Shooting ranges and police training units want a target that moves as a person does: it walks, runs, stops and turns back. Rail-mounted targets only run to and fro on one line. We need a radio-controlled driving base that carries a range's own target over flat ground. It will be sold from a catalogue to ranges whose staff have no workshop. Two people carry it out, set it up and charge it overnight.

The base runs behind a low bank, below the line of fire, so it need not stop bullets. A rubber shield against ricochets is a separate article. The base works outdoors in rain, and must brake by itself if the radio link or the supply fails.

We are a general machine builder with sheet-metal, machining, welding, printing and electronics shops. Moulders, foundries, coaters and the usual component dealers are within reach.

| Target | Value |
|---|---|
| Yearly volume | 100 |
| Top speed, flat ground | 15 km/h |
| Drive power, supply | 600 W, 24 V |
| Running time, walking pace with stops | 3 h |
| Target carried | up to 10 kg, on two 33 mm square wooden stakes 220 mm apart, facing along or across the travel |
| Mass without target | 40 kg |
| Length and width | 850 mm each at most |
| Height without target | 450 mm at most |
| Clearance under the body | 70 mm at least |
| Turning round | within a lane 1 m wide |
| Radio | 200 m, licence-free 2.4 GHz (EN 300 328) |
| Knocks | three times the laden weight on any one wheel |
| Works cost | €2,400, with at most €5,000 of special tooling |

# The design

**Loads to design for**

1. The brief allows 40 kg plus a 10 kg target. My weight sum comes to about 45 kg, so I size for 55 kg, or 540 N. A knock of three times that on one wheel is 1.6 kN. Starts and stops are ramped to 2.5 m/s², which needs 55 × 2.5 = 138 N. Rolling adds about 16 N (coefficient 0.03).

**Turning in a 1 m lane**

2. Two driven wheels steer by their speed difference, and a castor at each end keeps the base level. Four driven wheels 280 mm apart would scrub sideways on every turn: 540 N × 0.7 × 0.14 m = 53 N m, or 12 N m of motor torque a side just to spin. With two wheels, only a lightly loaded castor scrubs. At about 20 N that is 20 × 0.7 × 0.308 = 4 N m, against the 39 N m that the motors give at rated torque.

3. The castors are fixed. A swivel castor must swing round at each reversal and pushes the base off its line. Both are stock 125 mm castors on identical brackets, but the far one sits 15 mm higher. Were they level, any hollow would take load off the drive wheels. As built, the tyres (sinking about 2.3 mm) keep their full load in hollows of 15/2 − 2.3 = 5 mm.

**Power without filling the bay**

4. The motors sit in the wheels. The floor is 240 mm wide between its folds; batteries (98 mm) and controller (106 mm) take 204 mm. An 80 mm gearmotor on the axle line would not fit between them.

5. Each wheel gets 300 W. On a 250 mm tyre, 15 km/h is 318 rpm, so rated torque is 9 N m. Starting takes 154 N × 0.125 m / 2 = 9.6 N m, within the 12.6 N m peak. At 0.45 N m/A the peak draws 28 A, inside the phase plug's 30 A.

6. I buy the wound stator and build rotor and axle around it. A complete hub motor would save work, but I need an axle that reaches both mounts and brings its leads out inside the bay.

**A wheel that drops out from below**

7. The axle stands still and is held on both sides, about 67 mm either way from the tyre's middle. Outboard it sits in a slotted 5 mm plate, inboard in an aluminium saddle. Both open downward, so the ground load pushes the axle home. A 1.6 kN knock puts 0.8 kN on each mount and 0.8 × 32.5 = 26 N m on the hollow 15 mm journal: 88 MPa. Even tripled for the sharp corner at the collar, that is 264 MPa, against a yield of about 750 MPa for 42CrMo4 ordered quenched and tempered.

8. The inboard cap presses on a flat with two M6 screws. At 12 kN in all, on a flat 7.5 mm wide, that holds 12 × 3.75 = 45 N m without play, over three times the peak torque.

9. Each castor bracket is 8 mm steel. Its weakest section, across the lower wall bolts, yields at 82 × 8²/6 × 355 = 310 N m, or 2.1 kN at the wheel, against the 1.6 kN knock. A 5 mm plate behind the hull's wall spreads the moment.

**A body with no moulds**

10. Hull and lid are folded 2 mm steel. A moulded shell needs tooling far above €5,000. In 3 mm aluminium, body and lid would weigh about 8 kg less, but sheet and welding cost more. I choose steel for the price, and pay in mass. The 40 kg target rules that out: body and lid must be aluminium, and the steel plates and nuts welded to them replaced to suit and worked out anew for the knocks. That gives 45 − 8 = 37 kg; whether the brakes and rollers named at the end fit into the other 3 kg must still be checked.

11. The tray hangs between the wheels with its floor 86 mm up. That puts the batteries low and keeps the deck at 300 mm. The lid's 60 mm skirt clears the hull by 3 mm a side, and a foam seal rings the bay.

**Three hours on one charge**

12. Two 12 V, 14 Ah sealed lead blocks in series hold 336 Wh by their 20-hour rating. Emptied in 3 h they give about three quarters of that, or 84 W. Walking at 1.4 m/s takes 16 × 1.4 = 22 W at the wheels, plus starts and electronics. Lithium would save several kilograms; lead wins on price. Gas leaves by four slots behind the skirt, and air enters through the lead openings in the floor. Charging at 2 A takes 14 / 2 = 7 h plus the slow top-up; whether a night is enough must be tested with the charger, which has yet to be chosen.

**Stopping when something fails**

13. Releasing the power button or opening the main switch drops a relay that cuts the drives off the battery. The turning wheels then feed the controller, which brakes them through their windings until they turn too slowly to feed it. Loss of signal also brakes.

14. Steel blocks radio, so two dome aerials stand outside the panel face. Their leads enter the bay through grommets. Each motor's three phase leads and sensor cable run through its 8.5 mm axle bore to plugs on the controller.

**Holding the range's own target**

15. Two 40 × 40 × 3 sockets leave 34 mm inside for the 33 mm stakes, each pinned by an M6 screw. They are welded to a square 8 mm aluminium plate on a centre pivot. Its four screws lie on a 244 mm square, so it refits a quarter turn round. Staff without a workshop need a drill for the stakes' pin holes, a 4 mm hex key, a 10 mm spanner and fresh thread lock; a kit of these must be added to the delivery.

**Making, at 100 a year**

- Hull, walls, lid: laser-cut and folded. Rails: laser-cut. Tabs and slots locate walls and rails for welding.
- Axle plates, backing plates, brackets: laser-cut plate; the brackets are bent once.
- Axles, rotor parts, rim halves: turned; bearing seats are cut in one chucking with the faces that must run true to them.
- Saddles and controller base: milled. Posts: sawn hexagon bar.
- Bought: stators, magnets, bearings, shaft seals, tyres, castors, batteries, handles, panel fittings, connectors.

**Assembly and service**

1. Weld and coat hull, lid and target plate.
2. Fit the panel fittings and grommets.
3. Build the motor wheels. Press the shaft seals in from outside once the cover is screwed on, so that they can be changed without opening the motor.
4. Bolt in the saddles, lift each wheel into its slots, tighten the axle nut, then draw up the cap.
5. Bolt on the castors.
6. Fit controller, relay, fuse holders and receiver; clamp and connect the batteries; fit the fuses.
7. Close the lid. The handles' four M8 screws pass through it into nuts under the end walls' top flanges, so lifting loads the hull, with 45 / 2 = 23 kg for each of two people.

**Check against the brief**

The model below still has the steel body and lacks the brakes and rollers asked for under the weak spots; all three changes hold up its release.

| Target | Verdict |
|---|---|
| 15 km/h, 600 W, 24 V | Met by rating; speed to be tested |
| 3 h | To be tested; less at full speed |
| Target and stakes | Stakes and both facings fit; lid stiffness under 10 kg to be tested |
| 40 kg | Missed: about 45 kg estimated |
| 850 × 850 mm | Met: 730 wide, 741 long over the castors |
| 450 mm high | Met: 385 |
| 70 mm clearance | Met: about 77 at worst, under a floor screw, laden and rocked onto the far castor |
| 1 m lane | Met: the lid's corners sweep 797 mm, the rollers about 0.9 m |
| 200 m radio | Range to be tested; proof of EN 300 328 to be had from the radio's maker, and the hand transmitter must still be chosen and added to the delivery |
| Knocks | Axle and bracket hold by calculation; welded hull, tyres and rims to be tested |
| Rain | Designed for; to be tested |
| Braking by itself | Missed: once the supply has failed, nothing brakes the base at low speed or holds it at rest; braking from higher speed and on loss of signal to be tested |
| Volume of 100 | Suits the processes chosen |
| €2,400, €5,000 tooling | Not costed; to be worked out before release, with the aluminium body, brakes and rollers |

Weak spots:

- There is no parking brake: switched off, the base rolls freely at low speed. Spring brakes that the supply holds off must grip both drive wheels, hard enough to hold against the wind, but not so hard that they pitch the base over if the supply fails at 15 km/h. Their force has to be worked out, and so has the power they draw over the 3 h.
- Hollows deeper than about 5 mm unload the drive wheels, which then neither drive nor brake fully. This stays open: the buyer must say how deep the hollows on the ranges are, and for deeper ones the castors must be sprung or set higher.
- The support is narrowest on the diagonal, 204 mm from the centre. There a push of 440 × 0.204 / 1.3 = 69 N, 1.3 m up, tips the 45 kg base under a target of little weight, so large targets must come in when the wind rises. Anti-tip rollers in line with the tyres and castors, sweeping about 0.9 m, must widen the support to 273 mm: at 37 kg, again with a light target, it then takes 360 × 0.273 / 1.3 = 76 N to tip the base. The largest target for a given wind has to be worked out from this, with a margin for gusts and stops.

design.py (build123d, millimetres) builds the pieces and their assembly, and ends with product, the parts list, where each made piece names the folder of its shop programs. Its other words: bodies: what moves as one, the first standing still; joins: how the copies of a body hold; joints: a tree, each at 0 in the pose drawn; holds_by: the pair that keeps a setting, or hand, or load; rolls: how it runs on the floor; cables: drawn only; order: each copy with the way it comes from, and how far; show: about six seconds of the product at work; along: threaded on before the wire is fixed; carries: the load of its use; yearly: how many are made in a year; spec: the ratings, loads, sizes and flows of such a product; drives: what moves each axis; tools: tool points with their payload; tolerances: datums, sizes and fits that matter, by piece. Part 1 of 3:

FILE: design.py
"""Radio-controlled two-wheel-drive base for a moving shooting target, without its optional rubber shield.
It is for flat ground, and is driven below the line of fire: the 2 mm hull is no armour, and the shield only catches ricochets.
x runs along the drive axles, the control panel faces -y. "Near" is the panel side; copies count left before right and near before far."""
from math import atan2, cos, degrees, radians, sin, tan

from build123d import *


# Stock and fits
SHEET, BEND_R = 2, 3
PLATE = 5
WELD_GAP = 0.1
SEAT_TAB = 20  # length of the tabs that seat the hull's parts in one another for welding
RELIEF = 2.5
LEAD_IN = 0.5
EDGE_BREAK = 0.4  # on the cut edges that a hand meets
PRESS = 0.04  # interference, on the diameter or on the radius
CLEAR = {3: 3.4, 4: 4.5, 5: 5.5, 6: 6.6, 8: 9, 12: 13}  # ISO 273 medium, but fine for M12
PITCH = {3: 0.5, 4: 0.7, 5: 0.8, 6: 1, 8: 1.25, 12: 1.25}  # M12 is the fine thread of hub motor axles

# Lid
DECK = 300
LID_X, LID_Y, SKIRT = 365, 160, 60
HANDLE_X, HANDLE_Y = 293, 75
HANDLE_W, HANDLE_FOOT, HANDLE_H, HANDLE_BOW_R, HANDLE_BAR, HANDLE_EDGE, HANDLE_SEAT = 28, 22, 45, 375, 9, 2.5, 20
HANDLE_HOLE = 11  # in the lid, under the handles' feet: room for the welded hull's scatter
SEAL_T, SEAL_GAP, SEAL_W = 8, 5.4, 12  # squeezed by a third

# Target plate
TARGET_HALF, TARGET_T, TARGET_R = 146, 8, 8
CORNER_AT = 122
SOCKET_X, SOCKET_W, SOCKET_WALL, SOCKET_H, SOCKET_R = 110, 40, 3, 77, 1
SOCKET_SCREW_Z, SOCKET_BEAD = 52, 4
DRAIN, DRAIN_WAY = 10, 4  # under each socket, and out through the plate's edge
DISC_D, DISC_T = 70, 1.5
DISC_PILOT, DISC_PILOT_L = 30, TARGET_T + 0.5
SINK = {6: 13.5, 8: 18}  # for ISO 10642

# Hull
LID_PLAY = 3  # takes the welded hull's scatter, and is the air's way out under the skirt
HULL_X, HULL_Y = LID_X - SHEET - LID_PLAY, LID_Y - SHEET - LID_PLAY
KNEE_Z, WING_X, WING_Z = 238, 336, 139
SLIT_X, SLIT_H = 332, 9
TRAY_X, FLOOR_Z, TRAY_SLOPE = 218, 86, 35
FLOOR = FLOOR_Z + SHEET
RIM_Z, RIM_X, RIM_W = DECK - SHEET - SEAL_GAP, 240, 35
END_LEAN = degrees(atan2(HULL_X - WING_X, KNEE_Z - WING_Z))
WING_TOP = RIM_Z - BEND_R - SHEET - 1.5
SHELF_X, SHELF_LIP = 278, 24  # the end wall's top flange, which takes the handle screws
FLOOR_TAB_Y, RIM_TAB, END_TAB_Z = 70, (12, 6), 265
AXLE_WAY, CAP_WAY_X, CAP_WAY_W = 17, 194, 46  # way for the axle through the wheel wall, and for its cap and the plugs through the floor
LEAD_WAY_X, LEAD_WAY_W = 174, 11  # clears the leads as the wheel goes in; it is also the bay's drain and air inlet, 2 x 200 mm2
VENT, VENT_X, VENT_Z = (40, 4), 150, 275  # behind the skirt: 4 x 155 mm2 for the batteries' gas, where EN 62485-2 asks for 190
GROMMET_D, GROMMET_Y, GROMMET_Z = 8, 142, 262  # for the aerials' leads

# Drive wheel: r from the axle, z outboard from the middle of the tyre
WHEEL_X, TYRE_R = 273, 125
AXLE_Z = TYRE_R
TYRE_HALF, SHOULDER_R, SHOULDER_HALF, TREAD_T = 31, 112, 28, 7
TREAD_PITCHES, GROOVE_W, GROOVE_DEPTH = 16, 2, 2.5
GROOVES = [[(-26, 12), (-6, -2), (6, -9), (26, -26)], [(-26, 12), (-11, 15), (13, 33)], [(-26, -11), (-9, -21)], [(26, -3), (10, 10)]]  # across, along
TUBE_T = 1
VALVE_ANGLE, VALVE_R, VALVE_END = 140, 70, 40
VALVE_D, VALVE_Z, VALVE_ELBOW = 7.7, 8.25, 6  # Schrader stem 8V1, bent 90 degrees
BEAD_R, BEAD_HALF, BEAD_W, FLANGE_R, FLANGE_Z = 76, 18, 5, 84, 25  # 6 inch rim
SPLIT_Z, PILOT_R, RIM_FACE_Z = 4, 65.5, 22
RIM_SCREW_R, COVER_SCREW_R, WHEEL_SCREWS = 70.5, 67, 6
RIM_TAP, COVER_TAP = 13.5, 10.5
VALVE_WAY, VALVE_WAY_R, VALVE_SLOT = 10, 69.5, 9.5
COVER_Z, COVER_R, COVER_T = -19, 71, 3.5
REGISTER_R, REGISTER_L = 63, 3.5  # wider than the rotor ring, which passes it

# Motor: 27 slots, 30 poles
SLOTS, POLES = 27, 30
STACK, STATOR_R, AIR_GAP = 30, 55, 0.5
STATOR_BORE_R, YOKE_R, SHOE_R, TOOTH_W, SLOT_MOUTH = 31, 37, 52.5, 5, 2.2
END_TURN = 6
MAGNET_T, MAGNET_ARC, GLUE_LINE = 3, 360 / POLES - 0.04, 0.03  # the magnets butt, and so space one another
MAGNET_STOP_R = 56.5
RING_BORE_R, RING_R = STATOR_R + AIR_GAP + MAGNET_T + GLUE_LINE, 62.5
HUB_BEARING = (15, 35, 11, 21.4)  # 6202: bore, outside, width, inner ring
BEARING_IN, BEARING_OUT = -29, 27  # the faces toward the stator
LIP_SEAL_D, LIP_SEAL_W, SEAL_SEAT, BOSS_R = 28, 5, 5.5, 21
SEAL_STOP, SEAL_STOP_D = 1.5, 24  # web between bearing and seal; its bore passes the press's sleeve to the inner ring
END_PLAY = 0.2  # of the bearings between the axle's two shoulders
COLLAR_D, CARRIER_SEAT_D, CARRIER_FROM, CARRIER_TO = 21, 19, -8, 12
CARRIER_RIM_R, CARRIER_STOP = 25, 2
KEY_W, KEY_L, KEY_SUNK, KEY_Z = 6, 14, 3.5, 2  # DIN 6885 A
KEY_SEAT_W = KEY_W - 0.03  # P9
AXLE_D, AXLE_FLATS, AXLE_IN, AXLE_OUT, THREAD_L = 12, 10, -77, 85, 15
WALL_Z, OUTER_PLATE_Z, THRUST_D, THRUST_T = TRAY_X - WHEEL_X, 65, 22, 2
SHOULDER_OUT = OUTER_PLATE_Z - THRUST_T
CLAMP_FLAT = 6.5  # from the axis to the flat under the inboard end
CABLE_BORE, CABLE_BORE_TO, BUSH_BORE = 8.5, -15, 7.5
CABLE_SLOT_W, CABLE_SLOT_FROM, CABLE_SLOT_TO, CABLE_SLOT_FLOOR = 8, -26.5, -10.5, 0.5
HALL_ANGLE, HALL_STEP, HALL_R, HALL_BODY = 200, 3 * 360 / SLOTS, 54.1, (1.5, 4, 3)
HALL_BOARD_R, HALL_BOARD_ARC, HALL_SPACER = (23, 57), 47, 8
HALL_SCREW_R, HALL_SCREW_ANGLE, HALL_TAP = 28, 32, 8
HALL_PADS_X = 27
PCB_T, PCB_HOLE = 1.6, 3.2

# Axle mounts: across, and up from the axle
AXLE_PLATE_W, AXLE_PLATE_UP, AXLE_PLATE_DOWN, AXLE_PLAY = 60, 60, 21, 0.2
TONGUE_W, TONGUE_FROM = 40, 35
LOCK_WASHER_D, LOCK_WASHER_T = 19.5, 2
SADDLE, SADDLE_DOWN, SADDLE_PLAY, SADDLE_LEAD_IN = (56, 40, 20), 5, 0.05, 1
SADDLE_BOLTS = [(-18, 25), (18, 25)]
AXLE_CAP, CAP_SCREW_X, SADDLE_TAP = (44, 30, SADDLE[2]), 14, 16

# Castor and bracket
BRACKET_T, BRACKET_BEND_R = 8, 10
BRACKET_W, BRACKET_Z, BRACKET_TOP, BRACKET_END, BRACKET_R = 100, 150, 223, 362, 9
BRACKET_HOLE_Y = 239
WALL_ROWS = (181, 211)
WALL_BOLTS = [(x, z) for x in (-36, 36) for z in WALL_ROWS]
# The base rocks 3 degrees between its castors. Laden, the tyres sink 2.3 and the far castor is still 10 clear;
# they keep their whole load in a hollow of 5, and some of it in one of 8
FAR_LIFT = 15
BACKING_TURN_Z = (sum(WALL_ROWS) + FAR_LIFT) / 2  # the far backing plate is the near one upside down
BACKING_FROM, BACKING_END_W = 124, 70
CASTOR_Y, CASTOR_HOLES, CASTOR_PLATE, CASTOR_T = 308, (60, 80), (85, 105), 3
FORK_BEND_R, FORK_L, FORK_KNEE_Z, FORK_GAP, FORK_EYE_R = 2, 78, 95, 45, 12
CASTOR_R, CASTOR_W, CASTOR_RIM_R, CASTOR_HUB, CASTOR_BORE = 62.5, 36, 50, 44, 12

# Panel: x, z
AERIAL_X, AERIAL_Z, DOME_D, DOME_L = 243, 207, 44, 42
AERIAL_D, AERIAL_STUD = 10, 12
NAMEPLATE_AT, NAMEPLATE, NAMEPLATE_HOLES = (-135, 198), (83, 48, 1), (69, 38)
SWITCH_AT, BUTTON_AT, CHARGE_AT, METER_AT = (144, 205), (189, 205), (144, 157), (189, 157)
SWITCH_D, BUTTON_D, CHARGE_D, METER_D, PANEL_PLAY = 30, 19, 16, 29, 0.6
SWITCH_BEZEL, SWITCH_DEPTH, SWITCH_STUD, SWITCH_LEAN, SWITCH_THROW = (39, 7), 34, 7, 20, 90
SWITCH_LUGS, SWITCH_FLATS = (180, 315), 27
BUTTON_BEZEL, BUTTON_DEPTH, BUTTON_STROKE = (23, 2), 30, 2
METER_BEZEL, METER_DEPTH, METER_WINDOW = (35, 5), 24, (29, 13)
CHARGE_SCREWS, CHARGE_FLANGE, CHARGE_DEPTH = 16, 2, 14

# Battery bay
BATTERY, BATTERY_Y, BATTERY_GAP = (151, 98, 95), -57, 0.4
TERMINAL_X, TERMINAL_Y, TERMINAL_D, TERMINAL_H, TERMINAL_TAP = 16, 34, 12, 2, 9
LUG_W, LUG_T, LUG_L, LUG_BARREL, LUG_WIRE_Z = 10, 1.2, 23, (6, 13), 3.2
PAD, PAD_T, PAD_SPREAD = (300, 26), 5, 19
FOAM_T, FOAM_SQUEEZE = 10, 3  # holds the blocks down over their scatter in height
BATTERY_Z = FLOOR + PAD_T
BATTERY_TOP = BATTERY_Z + BATTERY[2]
POST_X, POST_AF, POST_L, POST_TAP = 161.5, 13, PAD_T + BATTERY[2] + FOAM_T - FOAM_SQUEEZE, 13
CLAMP_L, CLAMP_W, CLAMP_H = 350, 36, 18
RAIL_L, RAIL_H, RAIL_TABS, RAIL_PLAY = 250, 22, (-100, 0, 100), 1.5  # rails and posts leave room for blocks that are 2 over size
RAIL_Y = (BATTERY[1] + SHEET) / 2 + RAIL_PLAY

# Controller and the other electrics
CONTROLLER_Y = 61
BOARD, BOARD_R = (170, 100), 3
BOARD_HOLES = [(-80, -44), (80, -44), (-80, 44), (80, 44), (16, -44), (-10, 44)]
BRIDGE_X, BRIDGE_Y, BRIDGE_PITCH = 58, -8, 22
BASE, BASE_FLOOR, BASE_BOSS_D = (176, 106, 8), 4, 8
LEDGE, LEDGE_R, HEAT_PAD_T, HEAT_PAD_GAP = (18, 66), 4, 1, 0.8
BASE_SCREWS = [(sx * BRIDGE_X, BRIDGE_Y + sy * 24) for sx in (-1, 1) for sy in (-1, 1)]
STANDOFF_L, HOOD_T, HOOD_R, HOOD_PLAY, HOOD_DOWN = 18, 1.5, 2, 0.5, 25
BOARD_TOP = FLOOR + BASE[2] + PCB_T
POWER_PLUG_AT, POWER_PLUG, POWER_PITCH, POWER_HOLE = (0, -41), (16, 8.5, 26), 7.2, 4.5  # XT60
PHASE_PLUG_X, PHASE_PLUG, PHASE_PITCH, PHASE_HOLE = 77, (21, 8.5, 26), 6.5, 3.8  # MR60
XH_Y, XH_PITCH, XH_BODY = 43, 2.5, (5.8, 10)  # JST XH
HALL_PLUG_X, RECEIVER_PLUG_X, RELAY_PLUG_X, PANEL_PLUG_X = 60, -32, 8, 31
WINDOW_PLAY, HOOD_EAR, FINGER_ROOM = 2, 10, 14
RELAY_AT, RELAY_W, RELAY_H, RELAY_EAR, RELAY_TAB = (150, 95), 30, 28, 24, 9
MAIN_FUSE_AT, MAIN_FUSE_EARS, MAIN_FUSE_STUDS, MAIN_FUSE_H = (165, 55), 31, 15, 12
RELAY_POWER_TAB, RELAY_COIL_TAB = (9.5, 1.2, 12), (6.3, 0.8, 9)
CHARGE_FUSE_AT, KEY_FUSE_AT, BLADE_FUSE_EAR, BLADE_FUSE_H = (150, 24), (180, -85), 22, 16
EAR_T = 3
RECEIVER_AT, RECEIVER, TAPE_T = (-150, 48), (47, 26, 15), 2
RECEPTACLE_L, RECEPTACLE_UP = 16, 2
MOTOR_HOLDER_X, BUNDLE_X, BUNDLE_Z, BUNDLE_HOLDERS_Y = 160, 205, 180, (45, 95)
COAX_HOLDERS_X, COAX_HOLDERS_Y = (-100, 100), (-70, 10)

# Standard parts: head across, head height, key
CAP_HEAD = {3: (5.5, 3, 2.5), 4: (7, 4, 3), 5: (8.5, 5, 4), 6: (10, 6, 5), 8: (13, 8, 6)}
BUTTON_HEAD = {3: (5.7, 1.65, 2), 4: (7.6, 2.2, 2.5), 5: (9.5, 2.75, 3), 6: (10.5, 3.3, 4)}
HEX_HEAD = (13, 5.3)
NUT = {3: (5.5, 2.4, 4), 4: (7, 3.2, 5), 5: (8, 4.7, 6.2), 6: (10, 5.2, 7), 8: (13, 6.8, 9.2), 12: (18, 10.8, 14.4)}  # across flats, plain height, height with insert
WELD_NUT = {6: (10, 5), 8: (14, 6.4)}  # DIN 928: square, with no collar

UP = (Align.CENTER, Align.CENTER, Align.MIN)
DOWN = (Align.CENTER, Align.CENTER, Align.MAX)
SIDES = (-1, 1)


def polar(r, angle):
    return r * cos(radians(angle)), r * sin(radians(angle))


def corners(w, h):
    return [(sx * w / 2, sy * h / 2) for sx in SIDES for sy in SIDES]


def screw_circle(r, start):
    return [polar(r, start + k * 360 / WHEEL_SCREWS) for k in range(WHEEL_SCREWS)]


def mirrored(half):
    """Both halves of an outline that is symmetric about u = 0."""
    return half + [(-u, *rest) for u, *rest in reversed(half)]


def outline(points, plane=Plane.XZ):
    """A closed outline through corners (u, v); a third value is that corner's radius."""
    with BuildSketch(plane) as shape:
        Polygon(*[p[:2] for p in points], align=None)
        for u, v, *radius in points:
            if radius:
                fillet(shape.vertices().sort_by_distance((u, v, 0))[0], radius[0])
    return shape.sketch


def folded(points, plane, t=SHEET, r=BEND_R):
    """Section of a bent sheet: one face runs through the points, and the metal lies to the left of it."""
    ways = [(Vector(b) - Vector(a)).normalized() for a, b in zip(points, points[1:])]
    face, back = [], []
    for point, before, after in zip(points, ways[:1] + ways, ways + ways[-1:]):
        step = Vector(0, 0, 1).cross(before + after) * t / (1 + before.dot(after))
        turn = before.cross(after).Z
        radii = [(), ()] if abs(turn) < 1e-6 else [(r + t,), (r,)] if turn > 0 else [(r,), (r + t,)]
        face.append((*point, *radii[0]))
        back.append((point[0] + step.X, point[1] + step.Y, *radii[1]))
    return outline(face + back[::-1], plane)


def hexagon(across, z=0):
    with BuildSketch(Plane.XY.offset(z)) as shape:
        RegularPolygon(across / 2, 6, major_radius=False)
    return shape.sketch


def double_d(d, flats):
    with BuildSketch() as shape:
        Circle(d / 2)
        Rectangle(flats, 2 * d, mode=Mode.INTERSECT)
    return shape.sketch


def sector(r0, r1, half_angle):
    with BuildSketch() as shape:
        with BuildLine():
            inner = CenterArc((0, 0), r0, -half_angle, 2 * half_angle)
            outer = CenterArc((0, 0), r1, -half_angle, 2 * half_angle)
            Line(inner @ 0, outer @ 0)
            Line(inner @ 1, outer @ 1)
        make_face()
    return shape.sketch


def make_ring(bore, outside, length):
    with BuildPart() as ring:
        Cylinder(outside / 2, length, align=UP)
        Hole(bore / 2)
    return ring.part


# ---------------------------------------------------------------- hull and lid

HULL_SECTION = mirrored([(RIM_W - HULL_Y, RIM_Z), (-HULL_Y, RIM_Z), (-HULL_Y, FLOOR_Z + TRAY_SLOPE), (TRAY_SLOPE - HULL_Y, FLOOR_Z)])
NAMEPLATE_SCREWS = [(NAMEPLATE_AT[0] + x, NAMEPLATE_AT[1] + z) for x, z in corners(*NAMEPLATE_HOLES)]
CHARGE_SCREWS_AT = [(CHARGE_AT[0] + s * CHARGE_SCREWS, CHARGE_AT[1]) for s in SIDES]
AERIALS = [(s * AERIAL_X, AERIAL_Z) for s in SIDES]
POSTS = [(s * POST_X, BATTERY_Y) for s in SIDES]
CONTROLLER_SCREWS = [(x, CONTROLLER_Y + y) for x, y in BASE_SCREWS]
BLADE_FUSES = [CHARGE_FUSE_AT, KEY_FUSE_AT]
EAR_SCREWS = [(RELAY_AT[0] + RELAY_EAR, RELAY_AT[1]), *[(MAIN_FUSE_AT[0] + s * MAIN_FUSE_EARS, MAIN_FUSE_AT[1]) for s in SIDES], *[(x + BLADE_FUSE_EAR, y) for x, y in BLADE_FUSES]]
HANDLE_SCREWS = corners(2 * HANDLE_X, 2 * HANDLE_Y)
CORNER_SCREWS = corners(2 * CORNER_AT, 2 * CORNER_AT)


def make_hull_blank():
    """Both long faces, the sloped tray and the floor, folded from one sheet. Its notches and slots take the tabs of the walls and rails."""
    notch, seat = SHEET + WELD_GAP, SEAT_TAB + 2 * WELD_GAP
    with BuildPart() as hull:
        extrude(folded(HULL_SECTION, Plane.YZ), HULL_X, both=True)
        face = [(TRAY_X, 0), (TRAY_X, WING_Z, 2), (WING_X, WING_Z), (HULL_X, KNEE_Z), (HULL_X, WING_TOP), (RIM_X, WING_TOP), (RIM_X, DECK)]
        extrude(outline(mirrored(face)), LID_Y, both=True, mode=Mode.INTERSECT)
        with BuildSketch(Plane.XZ):  # both faces: corner slits, vents, notches for the end walls
            with Locations([(s * SLIT_X, WING_Z) for s in SIDES]):
                SlotOverall(2 * SLIT_H, RELIEF, rotation=90)
            with Locations([(s * VENT_X, VENT_Z) for s in SIDES]):
                SlotOverall(*VENT)
            with Locations([(s * HULL_X, END_TAB_Z) for s in SIDES]):
                Rectangle(2 * notch, seat)
        extrude(amount=LID_Y, both=True, mode=Mode.SUBTRACT)
        with BuildSketch(Plane.XZ):  # panel face
            holes = [(WALL_BOLTS, CLEAR[8]), (NAMEPLATE_SCREWS + CHARGE_SCREWS_AT, CLEAR[3]), (AERIALS, AERIAL_D + PANEL_PLAY)]
            holes += [([at], d + PANEL_PLAY) for at, d in ((BUTTON_AT, BUTTON_D), (CHARGE_AT, CHARGE_D), (METER_AT, METER_D))]
            for places, d in holes:
                with Locations(places):
                    Circle(d / 2)
            with Locations(SWITCH_AT):
                add(double_d(SWITCH_D + PANEL_PLAY, SWITCH_FLATS + PANEL_PLAY))
        extrude(amount=LID_Y, mode=Mode.SUBTRACT)
        with BuildSketch(Plane.XZ):  # far face
            with Locations([(x, z + FAR_LIFT) for x, z in WALL_BOLTS]):
                Circle(CLEAR[8] / 2)
        extrude(amount=-LID_Y, mode=Mode.SUBTRACT)
        with BuildSketch(Plane.XY.offset(FLOOR_Z)):  # floor
            for places, d in ((POSTS, CLEAR[6]), (CONTROLLER_SCREWS + EAR_SCREWS, CLEAR[4])):
                with Locations(places):
                    Circle(d / 2)
            with Locations([(s * TRAY_X, 0) for s in SIDES]):
                RectangleRounded(2 * (TRAY_X - CAP_WAY_X), CAP_WAY_W, 1)
                SlotOverall(2 * (TRAY_X - LEAD_WAY_X), LEAD_WAY_W)
            with Locations(corners(2 * TRAY_X, 2 * FLOOR_TAB_Y)):
                Rectangle(2 * notch, seat)
            with Locations([(x, BATTERY_Y + s * RAIL_Y) for x in RAIL_TABS for s in SIDES]):
                Rectangle(seat, SHEET + 2 * WELD_GAP)
        extrude(amount=SHEET, mode=Mode.SUBTRACT)
        with BuildSketch(Plane.XY.offset(RIM_Z)):  # rims
            with Locations(corners(2 * RIM_X, 2 * (HULL_Y - RIM_W))):
                Rectangle(2 * (RIM_TAB[0] + WELD_GAP), 2 * RIM_TAB[1])
            with Locations(CORNER_SCREWS):  # room for the nuts under the lid
                Circle(WELD_NUT[6][0])
        extrude(amount=-SHEET, mode=Mode.SUBTRACT)
    return hull.part


def hull_open_edges(hull):
    """What lies open below the lid's skirt: the tray's ends, the wings' lower edges with their roots, their leaning ends and slits, and the ways in the floor."""
    low = hull.edges().filter_by_position(Axis.Z, 0, KNEE_Z).filter_by(lambda e: e.length > SHEET + WELD_GAP)
    tray = low.filter_by(lambda e: abs(abs(e.center().X) - TRAY_X) < WELD_GAP / 2)
    wings = low.filter_by_position(Axis.Z, WING_Z - 1, WING_Z).filter_by(lambda e: abs(e.center().X) > TRAY_X)
    ends = low.filter_by(lambda e: abs(e.center().X) > WING_X)
    slits = low.filter_by(lambda e: abs(abs(e.center().X) - SLIT_X) < RELIEF and e.center().Z > WING_Z + 1 and abs(e.center().Y) > HULL_Y - WELD_GAP)
    ways = hull.edges().group_by(Axis.Z)[0].filter_by(lambda e: abs(e.center().X) > LEAD_WAY_X - 1 and abs(e.center().Y) < CAP_WAY_W / 2 + 1)
    return tray, wings, ends, slits, ways


def make_hull():
    blank = make_hull_blank()
    with BuildPart() as hull:
        add(blank)
        chamfer([edge for run in hull_open_edges(hull) for edge in run], EDGE_BREAK)
    return hull.part


def make_wheel_wall():
    """Shuts the bay off from the wheel and carries the axle's saddle; its top flange carries the lid seal."""
    inset = SHEET + WELD_GAP
    y, mitre = HULL_Y - inset, inset * tan(radians(22.5))
    flange_y = HULL_Y - RIM_W - WELD_GAP
    bay_side = Plane.YZ.offset(TRAY_X - SHEET)
    with BuildPart() as wall:
        extrude(folded([(RIM_X, RIM_Z), (TRAY_X - SHEET, RIM_Z), (TRAY_X - SHEET, FLOOR_Z)], Plane.XZ), HULL_Y, both=True)
        edge = [(HULL_Y - TRAY_SLOPE - mitre, FLOOR_Z + inset, BEND_R), (y, FLOOR_Z + TRAY_SLOPE + mitre, BEND_R), (y, WING_TOP), (flange_y, WING_TOP), (flange_y, DECK)]
        extrude(outline(mirrored(edge), Plane.YZ), LID_X, both=True, mode=Mode.INTERSECT)
        for s in SIDES:  # ears that shut the corners under the hull's rim; the weld fills their relief slits
            ear = [(flange_y + SHEET, WING_TOP), (y, WING_TOP), (y, RIM_Z - inset, BEND_R), (flange_y + SHEET, RIM_Z - inset)]
            extrude(outline([(s * u, *rest) for u, *rest in ear], bay_side), SHEET, dir=(1, 0, 0))
        with BuildSketch(bay_side):  # tabs in the floor
            with Locations([(s * FLOOR_TAB_Y, FLOOR) for s in SIDES]):
                Rectangle(SEAT_TAB, 2 * SHEET)
        extrude(amount=SHEET)
        with BuildSketch(Plane.XY.offset(RIM_Z)):  # tabs in the rims
            with Locations((RIM_X - RIM_TAB[0] / 2, 0)):
                Rectangle(RIM_TAB[0], 2 * (flange_y + RIM_TAB[1]))
        extrude(amount=-SHEET)
        with BuildSketch(bay_side):
            with Locations((0, FLOOR_Z)):
                SlotCenterToCenter(2 * (AXLE_Z - FLOOR_Z), AXLE_WAY, rotation=90)
            with Locations([(across, AXLE_Z + up) for across, up in SADDLE_BOLTS]):
                Circle(CLEAR[8] / 2)
            with Locations([(s * GROMMET_Y, GROMMET_Z) for s in SIDES]):
                Circle(GROMMET_D / 2)
        extrude(amount=SHEET, mode=Mode.SUBTRACT)
    return wall.part


def make_end_wall_blank():
    """Leans in below the lid's skirt; the axle plate's shoulders stand against the steps of its notch. The lip of its shelf carries the handle's pull to the long faces."""
    slope = (Vector(HULL_X, 0, KNEE_Z) - Vector(WING_X, 0, WING_Z)).normalized()
    outside = Plane((WING_X, 0, WING_Z), x_dir=slope, z_dir=(slope.Z, 0, -slope.X))
    step = round((AXLE_Z + TONGUE_FROM + WELD_GAP - WING_Z) / slope.Z, 1)
    notch = round((WHEEL_X + OUTER_PLATE_Z + PLATE + WELD_GAP + SHEET * slope.Z - WING_X) / slope.X, 1)
    with BuildPart() as wall:
        extrude(folded([(WING_X, WING_Z), (HULL_X, KNEE_Z), (HULL_X, DECK - SHEET), (SHELF_X, DECK - SHEET), (SHELF_X, DECK - SHEET - SHELF_LIP)], Plane.XZ), HULL_Y - SHEET - WELD_GAP, both=True)
        with Locations((HULL_X - SHEET / 2, 0, END_TAB_Z)):  # tabs in the long faces
            Box(SHEET, 2 * HULL_Y, SEAT_TAB)
        with BuildSketch(outside):
            Rectangle(2 * step, AXLE_PLATE_W + 2 * WELD_GAP)
            Rectangle(2 * notch, TONGUE_W + 2 * WELD_GAP)
        extrude(amount=PLATE, both=True, mode=Mode.SUBTRACT)
        with BuildSketch(Plane.XY.offset(DECK)):
            with Locations([(HANDLE_X, s * HANDLE_Y) for s in SIDES]):
                Circle(CLEAR[8] / 2)
        extrude(amount=-3 * SHEET, mode=Mode.SUBTRACT)
    return wall.part


def end_wall_open_edges(wall):
    """The lower edge, on both sides of the axle plate; the side edges are welded between the long faces."""
    return wall.edges().filter_by(Axis.Y).filter_by_position(Axis.Z, 0, WING_Z + SHEET)


def make_end_wall():
    blank = make_end_wall_blank()
    with BuildPart() as wall:
        add(blank)
        chamfer(end_wall_open_edges(wall), EDGE_BREAK)
    return wall.part


def make_axle_plate():
    """Takes the axle's outboard end, M12 with 10 mm flats, and sets the wheel's place. Slot and clamped faces are left bare of powder."""
    w, slot = AXLE_PLATE_W / 2, (AXLE_FLATS + AXLE_PLAY) / 2
    with BuildPart() as plate:
        edge = [(slot, 0), (slot, 2 - AXLE_PLATE_DOWN), (slot + 2, -AXLE_PLATE_DOWN), (w, -AXLE_PLATE_DOWN, 12), (w, TONGUE_FROM), (TONGUE_W / 2, TONGUE_FROM), (TONGUE_W / 2, AXLE_PLATE_UP, 3)]
        extrude(outline(mirrored(edge), Plane.XY), PLATE, dir=(0, 0, 1))
        extrude(double_d(AXLE_D + AXLE_PLAY, 2 * slot), PLATE, mode=Mode.SUBTRACT)
    return plate.part


SEAT_R = (HUB_BEARING[0] + SADDLE_PLAY) / 2
CAP_SCREWS = [(s * CAP_SCREW_X, SADDLE[2] / 2) for s in SIDES]  # across, along the axle


def make_axle_saddle():
    """The axle's inboard end lies in its seat, free along the axis until the cap is drawn up; the bolts' clearance sets the wheel true"""
    length, height, thickness = SADDLE
    with BuildPart() as saddle:
        with BuildSketch() as face:
            with Locations((0, height / 2 - SADDLE_DOWN)):
                Rectangle(length, height)
            with Locations((0, -SADDLE_DOWN)):
                SlotCenterToCenter(2 * SADDLE_DOWN, 2 * SEAT_R, rotation=90, mode=Mode.SUBTRACT)
            chamfer(face.vertices().group_by(Axis.Y)[0].sort_by(Axis.X)[1:3], SADDLE_LEAD_IN)
            with Locations(SADDLE_BOLTS):
                Circle(CLEAR[8] / 2, mode=Mode.SUBTRACT)
        extrude(amount=thickness)
        with Locations([Plane.XZ.offset(SADDLE_DOWN) * Pos(at) for at in CAP_SCREWS]):
            Cylinder(6 / 2, SADDLE_TAP, align=DOWN, mode=Mode.SUBTRACT)
            Cylinder(5 / 2, SADDLE_TAP + 3, align=DOWN, mode=Mode.SUBTRACT)
    return saddle.part


def make_axle_cap():
    """Presses on the axle's flat with 12 kN, 1.5 short of the saddle: that holds 45 N m without play, and keeps the wheel in. It also covers the slot in the wall"""
    with BuildPart() as cap:
        with Locations((0, -CLAMP_FLAT)):
            Box(*AXLE_CAP, align=(Align.CENTER, Align.MAX, Align.MIN))
        with Locations([Plane.XZ.offset(CLAMP_FLAT + AXLE_CAP[1]) * Pos(at) for at in CAP_SCREWS]):
            Hole(CLEAR[6] / 2)
    return cap.part


def make_backing_plate():
    """Carries the castor bracket's moment up to the rim and down to the tray's fold; its four bolts hold it in place for welding"""
    low, high = WALL_ROWS
    edge = [(BACKING_END_W / 2, BACKING_FROM, 5), (BRACKET_W / 2, low - 20, 10), (BRACKET_W / 2, high + 20, 10), (BACKING_END_W / 2, 2 * BACKING_TURN_Z - BACKING_FROM, 5)]
    with BuildPart() as plate:
        extrude(outline(mirrored(edge), Plane.XY), PLATE, dir=(0, 0, 1))
        with Locations(WALL_BOLTS):
            Hole(CLEAR[8] / 2)
    return plate.part


def make_lid_blank():
    """Four skirts; the long ones run past the ends to close the corners."""
    low, knuckle = DECK - SKIRT, BEND_R + SHEET
    with BuildPart() as lid:
        extrude(folded(mirrored([(LID_Y, low), (LID_Y, DECK)]), Plane.YZ), LID_X, both=True)
        with Locations([(s * LID_X, 0, DECK) for s in SIDES]):  # bend reliefs
            Box(2 * (knuckle + 1), 2 * (LID_Y - knuckle), 2 * knuckle, mode=Mode.SUBTRACT)
        extrude(folded(mirrored([(LID_X, low), (LID_X, DECK)]), Plane.XZ), LID_Y - knuckle - SHEET, both=True)
        with Locations([(s * (LID_X - SHEET / 2), 0, low) for s in SIDES]):
            Box(SHEET, 2 * (LID_Y - SHEET - 0.5), SKIRT - knuckle - 1.5, align=UP)
        for places, d in ((HANDLE_SCREWS, HANDLE_HOLE), (CORNER_SCREWS, CLEAR[6]), ([(0, 0)], CLEAR[8])):
            with Locations(places):
                Hole(d / 2)
    return lid.part


def lid_open_edges(lid):
    """The skirts' lower edges, and their upright edges at the four corners."""
    edges = lid.edges().filter_by(lambda e: e.length > SHEET + WELD_GAP)
    return edges.group_by(Axis.Z)[0], edges.filter_by(lambda e: abs(e.center().X) > LID_X - WELD_GAP and abs(e.center().Y) > LID_Y - BEND_R - SHEET)


def make_lid():
    blank = make_lid_blank()
    with BuildPart() as lid:
        add(blank)
        rim, uprights = lid_open_edges(lid)
        chamfer(rim + uprights, EDGE_BREAK)
    return lid.part


def make_lid_seal():
    """Closed-cell foam frame between the lid and the rim of the bay, drawn at its free thickness. It keeps rain out; the bay drains and breathes, and isn't watertight"""
    length, width = 2 * (RIM_X - 4), 2 * (HULL_Y - BEND_R - SHEET - 2)
    with BuildPart() as seal:
        with BuildSketch():
            RectangleRounded(length, width, 8)
            RectangleRounded(length - 2 * SEAL_W, width - 2 * SEAL_W, 3, mode=Mode.SUBTRACT)
        extrude(amount=SEAL_T)
    return seal.part


def make_handle():
    """Bow handle on oval, counterbored feet; the bow is flat on top and thins toward its edges."""
    w, edge = HANDLE_W / 2 - 0.2, HANDLE_H - HANDLE_EDGE
    centre = Axis((0, 0, HANDLE_H - HANDLE_BOW_R), (1, 0, 0))
    with BuildPart() as handle:
        with BuildSketch(Plane.XZ):
            with BuildLine():
                Polyline((-w, edge), (-w, HANDLE_H + 1), (w, HANDLE_H + 1), (w, edge))
                ThreePointArc((w, edge), (0, HANDLE_H - HANDLE_BAR), (-w, edge))
            make_face()
        revolve(axis=centre)
        Box(HANDLE_W, 2 * HANDLE_Y, 2 * HANDLE_H, align=UP, mode=Mode.INTERSECT)
        with BuildSketch():
            with Locations([(0, s * HANDLE_Y) for s in SIDES]):
                Ellipse(HANDLE_W / 2, HANDLE_FOOT / 2)
        extrude(amount=HANDLE_H)
        with Locations(centre.location):
            Cylinder(HANDLE_BOW_R, 2 * HANDLE_W, mode=Mode.INTERSECT)
        with Locations([(0, s * HANDLE_Y, HANDLE_H) for s in SIDES]):
            CounterBoreHole(8.5 / 2, 7, HANDLE_H - HANDLE_SEAT)
    return handle.part


def make_target_blank():
    with BuildPart() as blank:
        with BuildSketch():
            RectangleRounded(2 * TARGET_HALF, 2 * TARGET_HALF, TARGET_R)
        extrude(amount=TARGET_T)
        Hole(DISC_PILOT / 2 + 0.5)
        with Locations([(s * SOCKET_X, 0) for s in SIDES]):
            Hole(DRAIN / 2)
    return blank.part


def make_target_plate():
    """Square, so that its four screws hold it a quarter turn round as well."""
    blank = make_target_blank()
    with BuildPart() as plate:
        add(blank)
        with Locations([(s * (TARGET_HALF + SOCKET_X) / 2, 0, TARGET_T / 2) for s in SIDES]):
            Cylinder(DRAIN_WAY / 2, TARGET_HALF - SOCKET_X, rotation=(0, 90, 0), mode=Mode.SUBTRACT)
        with Locations([(x, y, TARGET_T) for x, y in CORNER_SCREWS]):
            CounterSinkHole(CLEAR[6] / 2, SINK[6] / 2, counter_sink_angle=90)
    return plate.part


def make_socket():
    """Takes a square stake of the target; the screw across it is a pin, whose lock nut is only run up to the wall."""
    with BuildPart() as socket:
        with BuildSketch():
            RectangleRounded(SOCKET_W, SOCKET_W, SOCKET_R)
            Rectangle(SOCKET_W - 2 * SOCKET_WALL, SOCKET_W - 2 * SOCKET_WALL, mode=Mode.SUBTRACT)
        extrude(amount=SOCKET_H)
        with Locations(Plane.XZ * Pos(0, SOCKET_SCREW_Z)):
            Hole(CLEAR[6] / 2)
    return socket.part


def make_socket_bead():
    """The fillet weld round a socket's foot, which is left as laid."""
    with BuildPart() as bead:
        for z, leg in ((0, SOCKET_BEAD), (SOCKET_BEAD, 0.2)):
            with BuildSketch(Plane.XY.offset(z)):
                RectangleRounded(SOCKET_W + 2 * leg, SOCKET_W + 2 * leg, SOCKET_R + leg)
        loft()
        with BuildSketch():
            RectangleRounded(SOCKET_W, SOCKET_W, SOCKET_R)
        extrude(amount=SOCKET_BEAD, mode=Mode.SUBTRACT)
    return bead.part


DISC_OUTSIDE = [(DISC_PILOT / 2 - LEAD_IN, -DISC_PILOT_L), (DISC_PILOT / 2, LEAD_IN - DISC_PILOT_L), (DISC_PILOT / 2, 0), (DISC_D / 2, 0), (DISC_D / 2, DISC_T - LEAD_IN), (DISC_D / 2 - LEAD_IN, DISC_T)]
DISC_INSIDE = [(SINK[8] / 2, DISC_T), (CLEAR[8] / 2, DISC_T - (SINK[8] - CLEAR[8]) / 2), (CLEAR[8] / 2, -DISC_PILOT_L)]


def make_centre_disc():
    """The target plate's pivot: its pilot is screwed down on the lid, and its rim keeps the plate on while that is turned."""
    with BuildPart() as disc:
        revolve(outline(DISC_OUTSIDE + DISC_INSIDE), Axis.Z)
    return disc.part


def make_bracket_blank():
    with BuildPart() as blank:
        extrude(folded([(-BRACKET_END, BRACKET_Z), (-HULL_Y, BRACKET_Z), (-HULL_Y, BRACKET_TOP)], Plane.YZ, BRACKET_T, BRACKET_BEND_R), BRACKET_W / 2, both=True)
        fillet(blank.edges().filter_by(Axis.Z).group_by(Axis.Y)[0], BRACKET_R)
        fillet(blank.edges().filter_by(Axis.Y).group_by(Axis.Z)[-1], 4)
        with Locations([(x, y - CASTOR_Y) for x, y in corners(*CASTOR_HOLES)] + [(0, -BRACKET_HOLE_Y)]):
            Hole(CLEAR[8] / 2, 2 * BRACKET_TOP)
    return blank.part


def make_castor_bracket():
    """S355MC, for cold forming."""
    blank = make_bracket_blank()
    with BuildPart() as bracket:
        add(blank)
        with Locations([Plane.XZ * Pos(x, z) for x, z in WALL_BOLTS]):
            Hole(CLEAR[8] / 2, 2 * BRACKET_END)
    return bracket.part


def make_nameplate():
    with BuildPart() as plate:
        with BuildSketch():
            RectangleRounded(*NAMEPLATE[:2], 3)
        extrude(amount=NAMEPLATE[2])
        with Locations(corners(*NAMEPLATE_HOLES)):
            Hole(CLEAR[3] / 2)
    return plate.part


# ---------------------------------------------------------------- hub motor wheel

JOURNAL_R, HOUSING_R, BEARING_W = HUB_BEARING[0] / 2, (HUB_BEARING[1] - 0.02) / 2, HUB_BEARING[2]  # h6 and N6: the outer ring turns, in aluminium
BOSS_L = BEARING_W + SEAL_STOP + SEAL_SEAT
COLLAR_Z = BEARING_IN + END_PLAY
HALL_Z = -STACK / 2 - HALL_SPACER
RIM_SCREWS, COVER_SCREWS = screw_circle(RIM_SCREW_R, 30), screw_circle(COVER_SCREW_R, 0)
HALL_SCREWS = [polar(HALL_SCREW_R, HALL_ANGLE + s * HALL_SCREW_ANGLE) for s in SIDES]


def bearing_seat(z, way):
    """Bore for a 6202 bearing, from the bearing's inner face outward to the web."""
    web = z + way * BEARING_W
    return [(HOUSING_R + LEAD_IN, z), (HOUSING_R, z + way * LEAD_IN), (HOUSING_R, web), (SEAL_STOP_D / 2, web)]


def seal_seat(z, way):
    """Bore for a DIN 3760 seal, from the boss's end inward to the web: the seal goes in last, from outside"""
    mouth, web, r = z + way * BOSS_L, z + way * (BEARING_W + SEAL_STOP), LIP_SEAL_D / 2
    return [(r + LEAD_IN, mouth), (r, mouth - 2 * way * LEAD_IN), (r, web), (SEAL_STOP_D / 2, web)]


AXLE_OUTBOARD = [(AXLE_D / 2 - 1, AXLE_OUT), (AXLE_D / 2, AXLE_OUT - 1), (AXLE_D / 2, SHOULDER_OUT), (JOURNAL_R - LEAD_IN, SHOULDER_OUT), (JOURNAL_R, SHOULDER_OUT - 1.5),
                 (JOURNAL_R, BEARING_OUT), (CARRIER_SEAT_D / 2 - LEAD_IN, BEARING_OUT), (CARRIER_SEAT_D / 2 - LEAD_IN, CARRIER_TO + 2),
                 ((CARRIER_SEAT_D + PRESS) / 2, CARRIER_TO), ((CARRIER_SEAT_D + PRESS) / 2, CARRIER_FROM), (COLLAR_D / 2, CARRIER_FROM)]
AXLE_INBOARD = [(JOURNAL_R - LEAD_IN, AXLE_IN), (JOURNAL_R, AXLE_IN + 1.5), (JOURNAL_R, COLLAR_Z), (COLLAR_D / 2, COLLAR_Z)]


def make_axle():
    """Stands still, with its -x side down. The motor's leads come in through the hollow inboard end and out of the slot in the collar"""
    with BuildPart() as axle:
        bore = [(CABLE_BORE / 2, AXLE_IN), (CABLE_BORE / 2, CABLE_BORE_TO), (0, CABLE_BORE_TO + CABLE_BORE / 2 / tan(radians(70)))]
        revolve(outline([(0, AXLE_OUT)] + AXLE_OUTBOARD + AXLE_INBOARD[::-1] + bore), Axis.Z)
        with Locations([(0, s * (AXLE_FLATS + AXLE_D) / 2, SHOULDER_OUT) for s in SIDES]):  # flats for the axle plate
            Box(2 * AXLE_D, AXLE_D, 40, align=UP, mode=Mode.SUBTRACT)
        with Locations((-CLAMP_FLAT - AXLE_D / 2, 0, WALL_Z)):  # flat for the cap
            Box(AXLE_D, 2 * AXLE_D, 40, align=DOWN, mode=Mode.SUBTRACT)
        with BuildSketch(Plane.YZ.offset(KEY_SUNK - CARRIER_SEAT_D / 2)):
            with Locations((0, KEY_Z)):
                SlotOverall(KEY_L, KEY_SEAT_W, rotation=90)
        extrude(amount=-COLLAR_D, mode=Mode.SUBTRACT)
        with BuildSketch(Plane.YZ.offset(-CABLE_SLOT_FLOOR)):
            with Locations((0, (CABLE_SLOT_FROM + CABLE_SLOT_TO) / 2)):
                SlotOverall(CABLE_SLOT_TO - CABLE_SLOT_FROM, CABLE_SLOT_W, rotation=90)
        extrude(amount=-COLLAR_D, mode=Mode.SUBTRACT)
    return axle.part


def make_thrust_washer():
    """Hardened; spreads the load of the axle's outboard shoulder over the slotted plate"""
    with BuildPart() as washer:
        Cylinder(THRUST_D / 2, THRUST_T, align=UP)
        with BuildSketch():
            Circle(AXLE_D / 2 + 0.1)
            Rectangle(2 * AXLE_D, AXLE_FLATS + 0.2, mode=Mode.INTERSECT)
        extrude(amount=THRUST_T, mode=Mode.SUBTRACT)
    return washer.part


def make_cable_bush():
    """Keeps the leads off the edge of the axle's bore"""
    bore, r = BUSH_BORE / 2, (CABLE_BORE + PRESS) / 2
    with BuildPart() as bush:
        revolve(outline([(bore, 6), (r, 6), (r, 0), (r + 0.8, 0), (r + 0.8, -1.5), (bore, -1.5, 0.8)]), Axis.Z)
    return bush.part


def make_key():
    with BuildPart() as key:
        with BuildSketch(Plane.YZ.offset(KEY_SUNK - CARRIER_SEAT_D / 2)):
            SlotOverall(KEY_L, KEY_W, rotation=90)
        extrude(amount=-KEY_W)
    return key.part


CARRIER_OUTSIDE = [(STATOR_BORE_R - LEAD_IN, -STACK / 2), (STATOR_BORE_R + PRESS, 1.5 - STACK / 2), (STATOR_BORE_R + PRESS, STACK / 2),
                   (STATOR_BORE_R + CARRIER_STOP, STACK / 2), (STATOR_BORE_R + CARRIER_STOP, STACK / 2 + CARRIER_STOP)]
CARRIER_INBOARD = [(CARRIER_RIM_R, -STACK / 2), (CARRIER_RIM_R, CARRIER_FROM, 2), (CARRIER_SEAT_D / 2 + LEAD_IN, CARRIER_FROM), (CARRIER_SEAT_D / 2, CARRIER_FROM + LEAD_IN), (CARRIER_SEAT_D / 2, CARRIER_TO)]
CARRIER_OUTBOARD = [(CARRIER_RIM_R, STACK / 2 + CARRIER_STOP), (CARRIER_RIM_R, CARRIER_TO, 2)]
CARRIER_HOLES, CARRIER_HOLE_D = [polar(18, 90 * k + 45) for k in range(4)], 8
KEYWAY_TO = CARRIER_SEAT_D / 2 + 2.8


def make_stator_carrier():
    """Keyed and pressed on the axle; the stator is pressed over its knurl up to the flange"""
    with BuildPart() as carrier:
        revolve(outline(CARRIER_OUTSIDE + CARRIER_OUTBOARD + CARRIER_INBOARD[::-1]), Axis.Z)
        Box(KEYWAY_TO, KEY_W, 2 * STACK, align=(Align.MAX, Align.CENTER, Align.CENTER), mode=Mode.SUBTRACT)
        with Locations(CARRIER_HOLES):
            Hole(CARRIER_HOLE_D / 2)
        with Locations([(x, y, -STACK / 2) for x, y in HALL_SCREWS]):
            Cylinder(3 / 2, HALL_TAP, align=UP, mode=Mode.SUBTRACT)
            Cylinder(2.5 / 2, HALL_TAP + 2, align=UP, mode=Mode.SUBTRACT)
    return carrier.part


def make_stator_core():
    """Stack of laminations, with three notches for the Hall sensors"""
    with BuildPart() as core:
        with BuildSketch(Plane.XY.offset(-STACK / 2)):
            Circle(STATOR_R)
            Circle(SHOE_R, mode=Mode.SUBTRACT)
            with PolarLocations(SHOE_R, SLOTS):
                Rectangle(8, SLOT_MOUTH, mode=Mode.SUBTRACT)
            with PolarLocations((YOKE_R + SHOE_R) / 2, SLOTS, 180 / SLOTS):
                Rectangle(SHOE_R - YOKE_R + 2, TOOTH_W)
            Circle(YOKE_R)
            Circle(STATOR_BORE_R, mode=Mode.SUBTRACT)
        extrude(amount=STACK)
        with BuildSketch(Plane.XY.offset(-STACK / 2)):
            with PolarLocations(HALL_R + 1, 3, HALL_ANGLE - HALL_STEP, 2 * HALL_STEP, endpoint=True):
                Rectangle(HALL_BODY[0] + 2, HALL_BODY[1] + 0.2)
        extrude(amount=HALL_BODY[2], mode=Mode.SUBTRACT)
    return core.part


def make_stator_winding():
    """A coil on each tooth, and the ring of leads that joins them in star"""
    with BuildPart() as coil:
        for r, width, height in ((YOKE_R + 0.3, 8.2, STACK + 2 * END_TURN - 2), (SHOE_R - 1, 11.2, STACK + 2 * END_TURN)):
            with BuildSketch(Plane.YZ.offset(r)):
                RectangleRounded(width, height, 0.45 * width)
        loft()
        Box(4 * STATOR_R, TOOTH_W, STACK, mode=Mode.SUBTRACT)
    with BuildPart() as winding:
        with PolarLocations(0, SLOTS, 180 / SLOTS):
            add(coil.part)
        revolve(outline([(YOKE_R - 3, -STACK / 2 - 0.5), (YOKE_R + 1, -STACK / 2 - 0.5), (YOKE_R + 1, -STACK / 2 - END_TURN), (YOKE_R - 3, -STACK / 2 - END_TURN, 1.5)]), Axis.Z)
    return winding.part


def make_hall_board():
    """Bare board; its part side faces the motor cover"""
    with BuildPart() as board:
        extrude(sector(*HALL_BOARD_R, HALL_BOARD_ARC), PCB_T, dir=(0, 0, 1))
        with Locations([polar(HALL_SCREW_R, s * HALL_SCREW_ANGLE) for s in SIDES]):
            Hole(PCB_HOLE / 2)
    return board.part


def make_hall_sensor():
    with BuildPart() as sensor:
        Box(*HALL_BODY, align=UP)
        with GridLocations(0, 1.27, 1, 3):
            Box(0.4, 0.45, HALL_SPACER, align=DOWN)
    return sensor.part


RING_OUTSIDE = [(RING_R - LEAD_IN, STACK / 2), (RING_R + PRESS, STACK / 2 - 1.5), (RING_R + PRESS, -STACK / 2)]
RING_INSIDE = [(RING_BORE_R, STACK / 2), (RING_BORE_R, -STACK / 2)]


def make_magnet_ring():
    """The rotor's back iron, pressed into the shell with retaining compound on its bare outside, which carries the torque when the warm aluminium lets go"""
    with BuildPart() as ring:
        revolve(outline(RING_OUTSIDE + RING_INSIDE[::-1]), Axis.Z)
    return ring.part


def make_magnet():
    with BuildPart() as magnet:
        extrude(sector(STATOR_R + AIR_GAP, STATOR_R + AIR_GAP + MAGNET_T, MAGNET_ARC / 2), STACK / 2, both=True)
    return magnet.part


SHELL_OUTSIDE = [(BOSS_R - 1, BEARING_OUT + BOSS_L), (BOSS_R, BEARING_OUT + BOSS_L - 1), (BOSS_R + 1, BEARING_OUT + 4, 4), (PILOT_R - 1, BEARING_OUT + 1), (PILOT_R, BEARING_OUT),
                 (PILOT_R, SPLIT_Z), (BEAD_R - LEAD_IN, SPLIT_Z), (BEAD_R, SPLIT_Z - LEAD_IN), (BEAD_R, -BEAD_HALF), (FLANGE_R, -BEAD_HALF, 3), (FLANGE_R, -FLANGE_Z)]
SHELL_INSIDE = [(FLANGE_R - 2, -FLANGE_Z), (COVER_R + 0.5, COVER_Z), (REGISTER_R + LEAD_IN, COVER_Z), (REGISTER_R, COVER_Z + LEAD_IN), (REGISTER_R, COVER_Z + REGISTER_L),
                (RING_R, COVER_Z + REGISTER_L + 1.5), (RING_R, STACK / 2), (MAGNET_STOP_R, STACK / 2), (MAGNET_STOP_R, BEARING_OUT - 3, 2), (BOSS_R + 3, BEARING_OUT), *bearing_seat(BEARING_OUT, 1)]

SHELL_SEAL_SEAT = seal_seat(BEARING_OUT, 1)


def make_rotor_shell():
    """Cup with the outboard bearing and the fixed rim flange; rotor ring and magnets stop on its shoulder."""
    with BuildPart() as shell:
        revolve(outline(SHELL_OUTSIDE + SHELL_INSIDE + SHELL_SEAL_SEAT[::-1]), Axis.Z)
        with Locations([(x, y, SPLIT_Z) for x, y in RIM_SCREWS]):
            Cylinder(5 / 2, RIM_TAP, align=DOWN, mode=Mode.SUBTRACT)
            Cylinder(4.2 / 2, RIM_TAP + 3, align=DOWN, mode=Mode.SUBTRACT)
        with Locations([(x, y, COVER_Z) for x, y in COVER_SCREWS]):
            Cylinder(4 / 2, COVER_TAP, align=UP, mode=Mode.SUBTRACT)
            Cylinder(3.3 / 2, COVER_TAP + 3, align=UP, mode=Mode.SUBTRACT)
    return shell.part


SPIGOT_R, SPIGOT_L = REGISTER_R - 0.02, REGISTER_L - 0.5
COVER_OUTSIDE = [(BOSS_R - 1, BEARING_IN - BOSS_L), (BOSS_R, BEARING_IN - BOSS_L + 1), (BOSS_R + 1, BEARING_IN - 4, 4), (RING_R - 0.5, BEARING_IN - 3, 3),
                 (RING_R - 0.5, COVER_Z - COVER_T), (COVER_R - LEAD_IN, COVER_Z - COVER_T), (COVER_R, COVER_Z - COVER_T + LEAD_IN), (COVER_R, COVER_Z)]
COVER_SPIGOT = [(SPIGOT_R - LEAD_IN, COVER_Z + SPIGOT_L), (SPIGOT_R, COVER_Z + SPIGOT_L - LEAD_IN), (SPIGOT_R, COVER_Z)]
COVER_INSIDE = [(RING_R - 3.5, COVER_Z + SPIGOT_L), (RING_R - 3.5, BEARING_IN, 1), *bearing_seat(BEARING_IN, -1)]
COVER_SEAL_SEAT = seal_seat(BEARING_IN, -1)


def make_motor_cover():
    """Carries the inboard bearing, and centres in the shell by its spigot."""
    with BuildPart() as cover:
        revolve(outline(COVER_OUTSIDE + COVER_SPIGOT[::-1] + COVER_INSIDE + COVER_SEAL_SEAT[::-1]), Axis.Z)
        with Locations(COVER_SCREWS):
            Hole(CLEAR[4] / 2)
    return cover.part


RIM_HALF_OUTSIDE = [(BEAD_R - LEAD_IN, SPLIT_Z), (BEAD_R, SPLIT_Z + LEAD_IN), (BEAD_R, BEAD_HALF), (FLANGE_R, BEAD_HALF, 3), (FLANGE_R, FLANGE_Z)]
RIM_HALF_FACE = [(FLANGE_R - 2, FLANGE_Z), (BEAD_R + 0.5, RIM_FACE_Z)]
RIM_HALF_BORE = [(PILOT_R + 0.05 + LEAD_IN, SPLIT_Z), (PILOT_R + 0.05, SPLIT_Z + LEAD_IN), (PILOT_R + 0.05, RIM_FACE_Z)]


def make_rim_half():
    """Loose flange of the split rim. It goes on straight over the valve, which stands in its notch and bends out through the slot."""
    with BuildPart() as rim:
        revolve(outline(RIM_HALF_OUTSIDE + RIM_HALF_FACE + RIM_HALF_BORE[::-1]), Axis.Z)
        with Locations(RIM_SCREWS):
            Hole(CLEAR[5] / 2)
        with BuildSketch(Plane.XY.offset(SPLIT_Z)):
            SlotCenterPoint((PILOT_R, 0), (VALVE_WAY_R, 0), VALVE_WAY)
        extrude(amount=FLANGE_Z, mode=Mode.SUBTRACT)
        with Locations((VALVE_WAY_R, 0, SPLIT_Z)):
            Box(FLANGE_R - VALVE_WAY_R, VALVE_WAY, VALVE_SLOT, align=(Align.MIN, Align.CENTER, Align.MIN), mode=Mode.SUBTRACT)
    return rim.part


def air_room(wall):
    """Section of the room inside the tyre, less a wall all round."""
    heel, waist = (BEAD_R + wall, BEAD_HALF - BEAD_W - wall), (FLANGE_R, BEAD_HALF - BEAD_W + 1 - wall)
    side, shoulder = (98, TYRE_HALF - 5 - wall), (SHOULDER_R - 3 - wall, SHOULDER_HALF - 5 - wall / 2)
    with BuildSketch(Plane.XZ) as room:
        with BuildLine():
            Polyline((heel[0], 0), heel, waist)
            ThreePointArc(waist, side, shoulder)
            mirror(about=Plane.XZ)
            ThreePointArc(shoulder, (TYRE_R - TREAD_T - wall, 0), (shoulder[0], -shoulder[1]))
        make_face()
    return room.sketch


def make_tyre():
    """10 x 2.5 inch, with a zigzag road tread."""
    lip, shoulder = (FLANGE_R + 0.5, FLANGE_Z - 1), (SHOULDER_R, SHOULDER_HALF)
    with BuildPart() as groove:
        with BuildSketch(Plane.YZ.offset(SHOULDER_R - 20)):
            for run in GROOVES:
                for (a, b), (c, d) in zip(run, run[1:]):
                    SlotCenterPoint(((b + d) / 2, (a + c) / 2), (d, c), GROOVE_W)
        extrude(amount=50)
        with BuildSketch(Plane.XZ):
            with BuildLine():
                floor = ThreePointArc((SHOULDER_R - GROOVE_DEPTH - 2.5, SHOULDER_HALF + 2), (TYRE_R - GROOVE_DEPTH, 0), (SHOULDER_R - GROOVE_DEPTH - 2.5, -SHOULDER_HALF - 2))
                Polyline(floor @ 1, (0, -SHOULDER_HALF - 2), (0, SHOULDER_HALF + 2), floor @ 0)
            make_face()
        revolve(axis=Axis.Z, mode=Mode.SUBTRACT)
    with BuildPart() as tyre:
        with BuildSketch(Plane.XZ):
            with BuildLine():
                Polyline((BEAD_R, 0), (BEAD_R, BEAD_HALF), (FLANGE_R, BEAD_HALF), lip)
                ThreePointArc(lip, (101, TYRE_HALF), shoulder)
                mirror(about=Plane.XZ)
                ThreePointArc(shoulder, (TYRE_R, 0), (SHOULDER_R, -SHOULDER_HALF))
            make_face()
        revolve(axis=Axis.Z)
        revolve(air_room(0), Axis.Z, mode=Mode.SUBTRACT)
        with PolarLocations(0, TREAD_PITCHES):
            add(groove.part, mode=Mode.SUBTRACT)
    return tyre.part


def make_inner_tube():
    with BuildPart() as tube:
        revolve(air_room(0), Axis.Z)
        with BuildLine() as stem:
            FilletPolyline((BEAD_R + TUBE_T, 0, VALVE_Z), (VALVE_R, 0, VALVE_Z), (VALVE_R, 0, VALVE_END), radius=VALVE_ELBOW)
        with BuildSketch(Plane.YZ.offset(BEAD_R + TUBE_T)):
            with Locations((0, VALVE_Z)):
                Circle(VALVE_D / 2)
        sweep(path=stem.line)
        revolve(air_room(TUBE_T), Axis.Z, mode=Mode.SUBTRACT)
    return tube.part


def make_valve_cap():
    with BuildPart() as cap:
        revolve(outline([(0, 0), (VALVE_D / 2, 0), (VALVE_D / 2, -6), (5, -6), (5, 4, 1.5), (0, 4)]), Axis.Z)
    return cap.part


def make_lip_seal():
    """DIN 3760 shaft seal; its closed back is at z = 0."""
    r, w = LIP_SEAL_D / 2, LIP_SEAL_W
    with BuildPart() as seal:
        revolve(outline([(r, 0), (r, w), (r - 1.5, w), (r - 1.5, 1.5), (JOURNAL_R + 2, 1.5), (JOURNAL_R + 2, w - 0.5), (JOURNAL_R, w - 0.5), (JOURNAL_R, w - 1.5), (JOURNAL_R + 1, 0)]), Axis.Z)
    return seal.part


def make_inner_ring(bearing):
    bore, _, width, ring = bearing
    return make_ring(bore, ring, width)


def make_outer_ring(bearing):
    _, outside, width, ring = bearing
    with BuildPart() as outer:
        Cylinder(outside / 2, width, align=UP)
        chamfer(outer.edges().filter_by(GeomType.CIRCLE), 0.3)
        Hole(ring / 2 + 0.1)
    return outer.part


# ---------------------------------------------------------------- castor

CASTOR_BOLTS = corners(*CASTOR_HOLES)


def make_castor_fork():
    """Pressed fork of a fixed castor, plate 105 x 85 with holes on 80 x 60, with its axle bolt and sleeve; z = 0 is the ground."""
    half, eye, foot = CASTOR_PLATE[0] / 2, FORK_GAP / 2 + CASTOR_T, CASTOR_R - FORK_EYE_R
    axle = Plane.YZ * Pos(0, CASTOR_R)
    head, nut = make_hex_bolt(60), make_nut(8)
    with BuildPart() as fork:
        legs = mirrored([(eye, foot), (eye, CASTOR_R + 9), (half, FORK_KNEE_Z), (half, BRACKET_Z)])
        extrude(folded(legs, Plane.XZ, CASTOR_T, FORK_BEND_R), FORK_L / 2, both=True)
        side = mirrored([(FORK_L / 2, BRACKET_Z + 1), (FORK_L / 2, FORK_KNEE_Z, 10), (7, foot, 11)])
        extrude(outline(side, Plane.YZ), 2 * half, both=True, mode=Mode.INTERSECT)
        with BuildSketch(Plane.XY.offset(BRACKET_Z)):
            RectangleRounded(2 * (half - CASTOR_T - FORK_BEND_R), CASTOR_PLATE[1], 5)
        extrude(amount=-CASTOR_T)
        with Locations([(x, y, BRACKET_Z) for x, y in CASTOR_BOLTS]):
            Hole(CLEAR[8] / 2, CASTOR_T)
        with Locations(axle):
            Cylinder(CASTOR_BORE / 2, FORK_GAP)
            add(Pos(0, 0, eye) * head)
            add(Pos(0, 0, -eye) * Rot(180, 0, 0) * nut)
    return fork.part
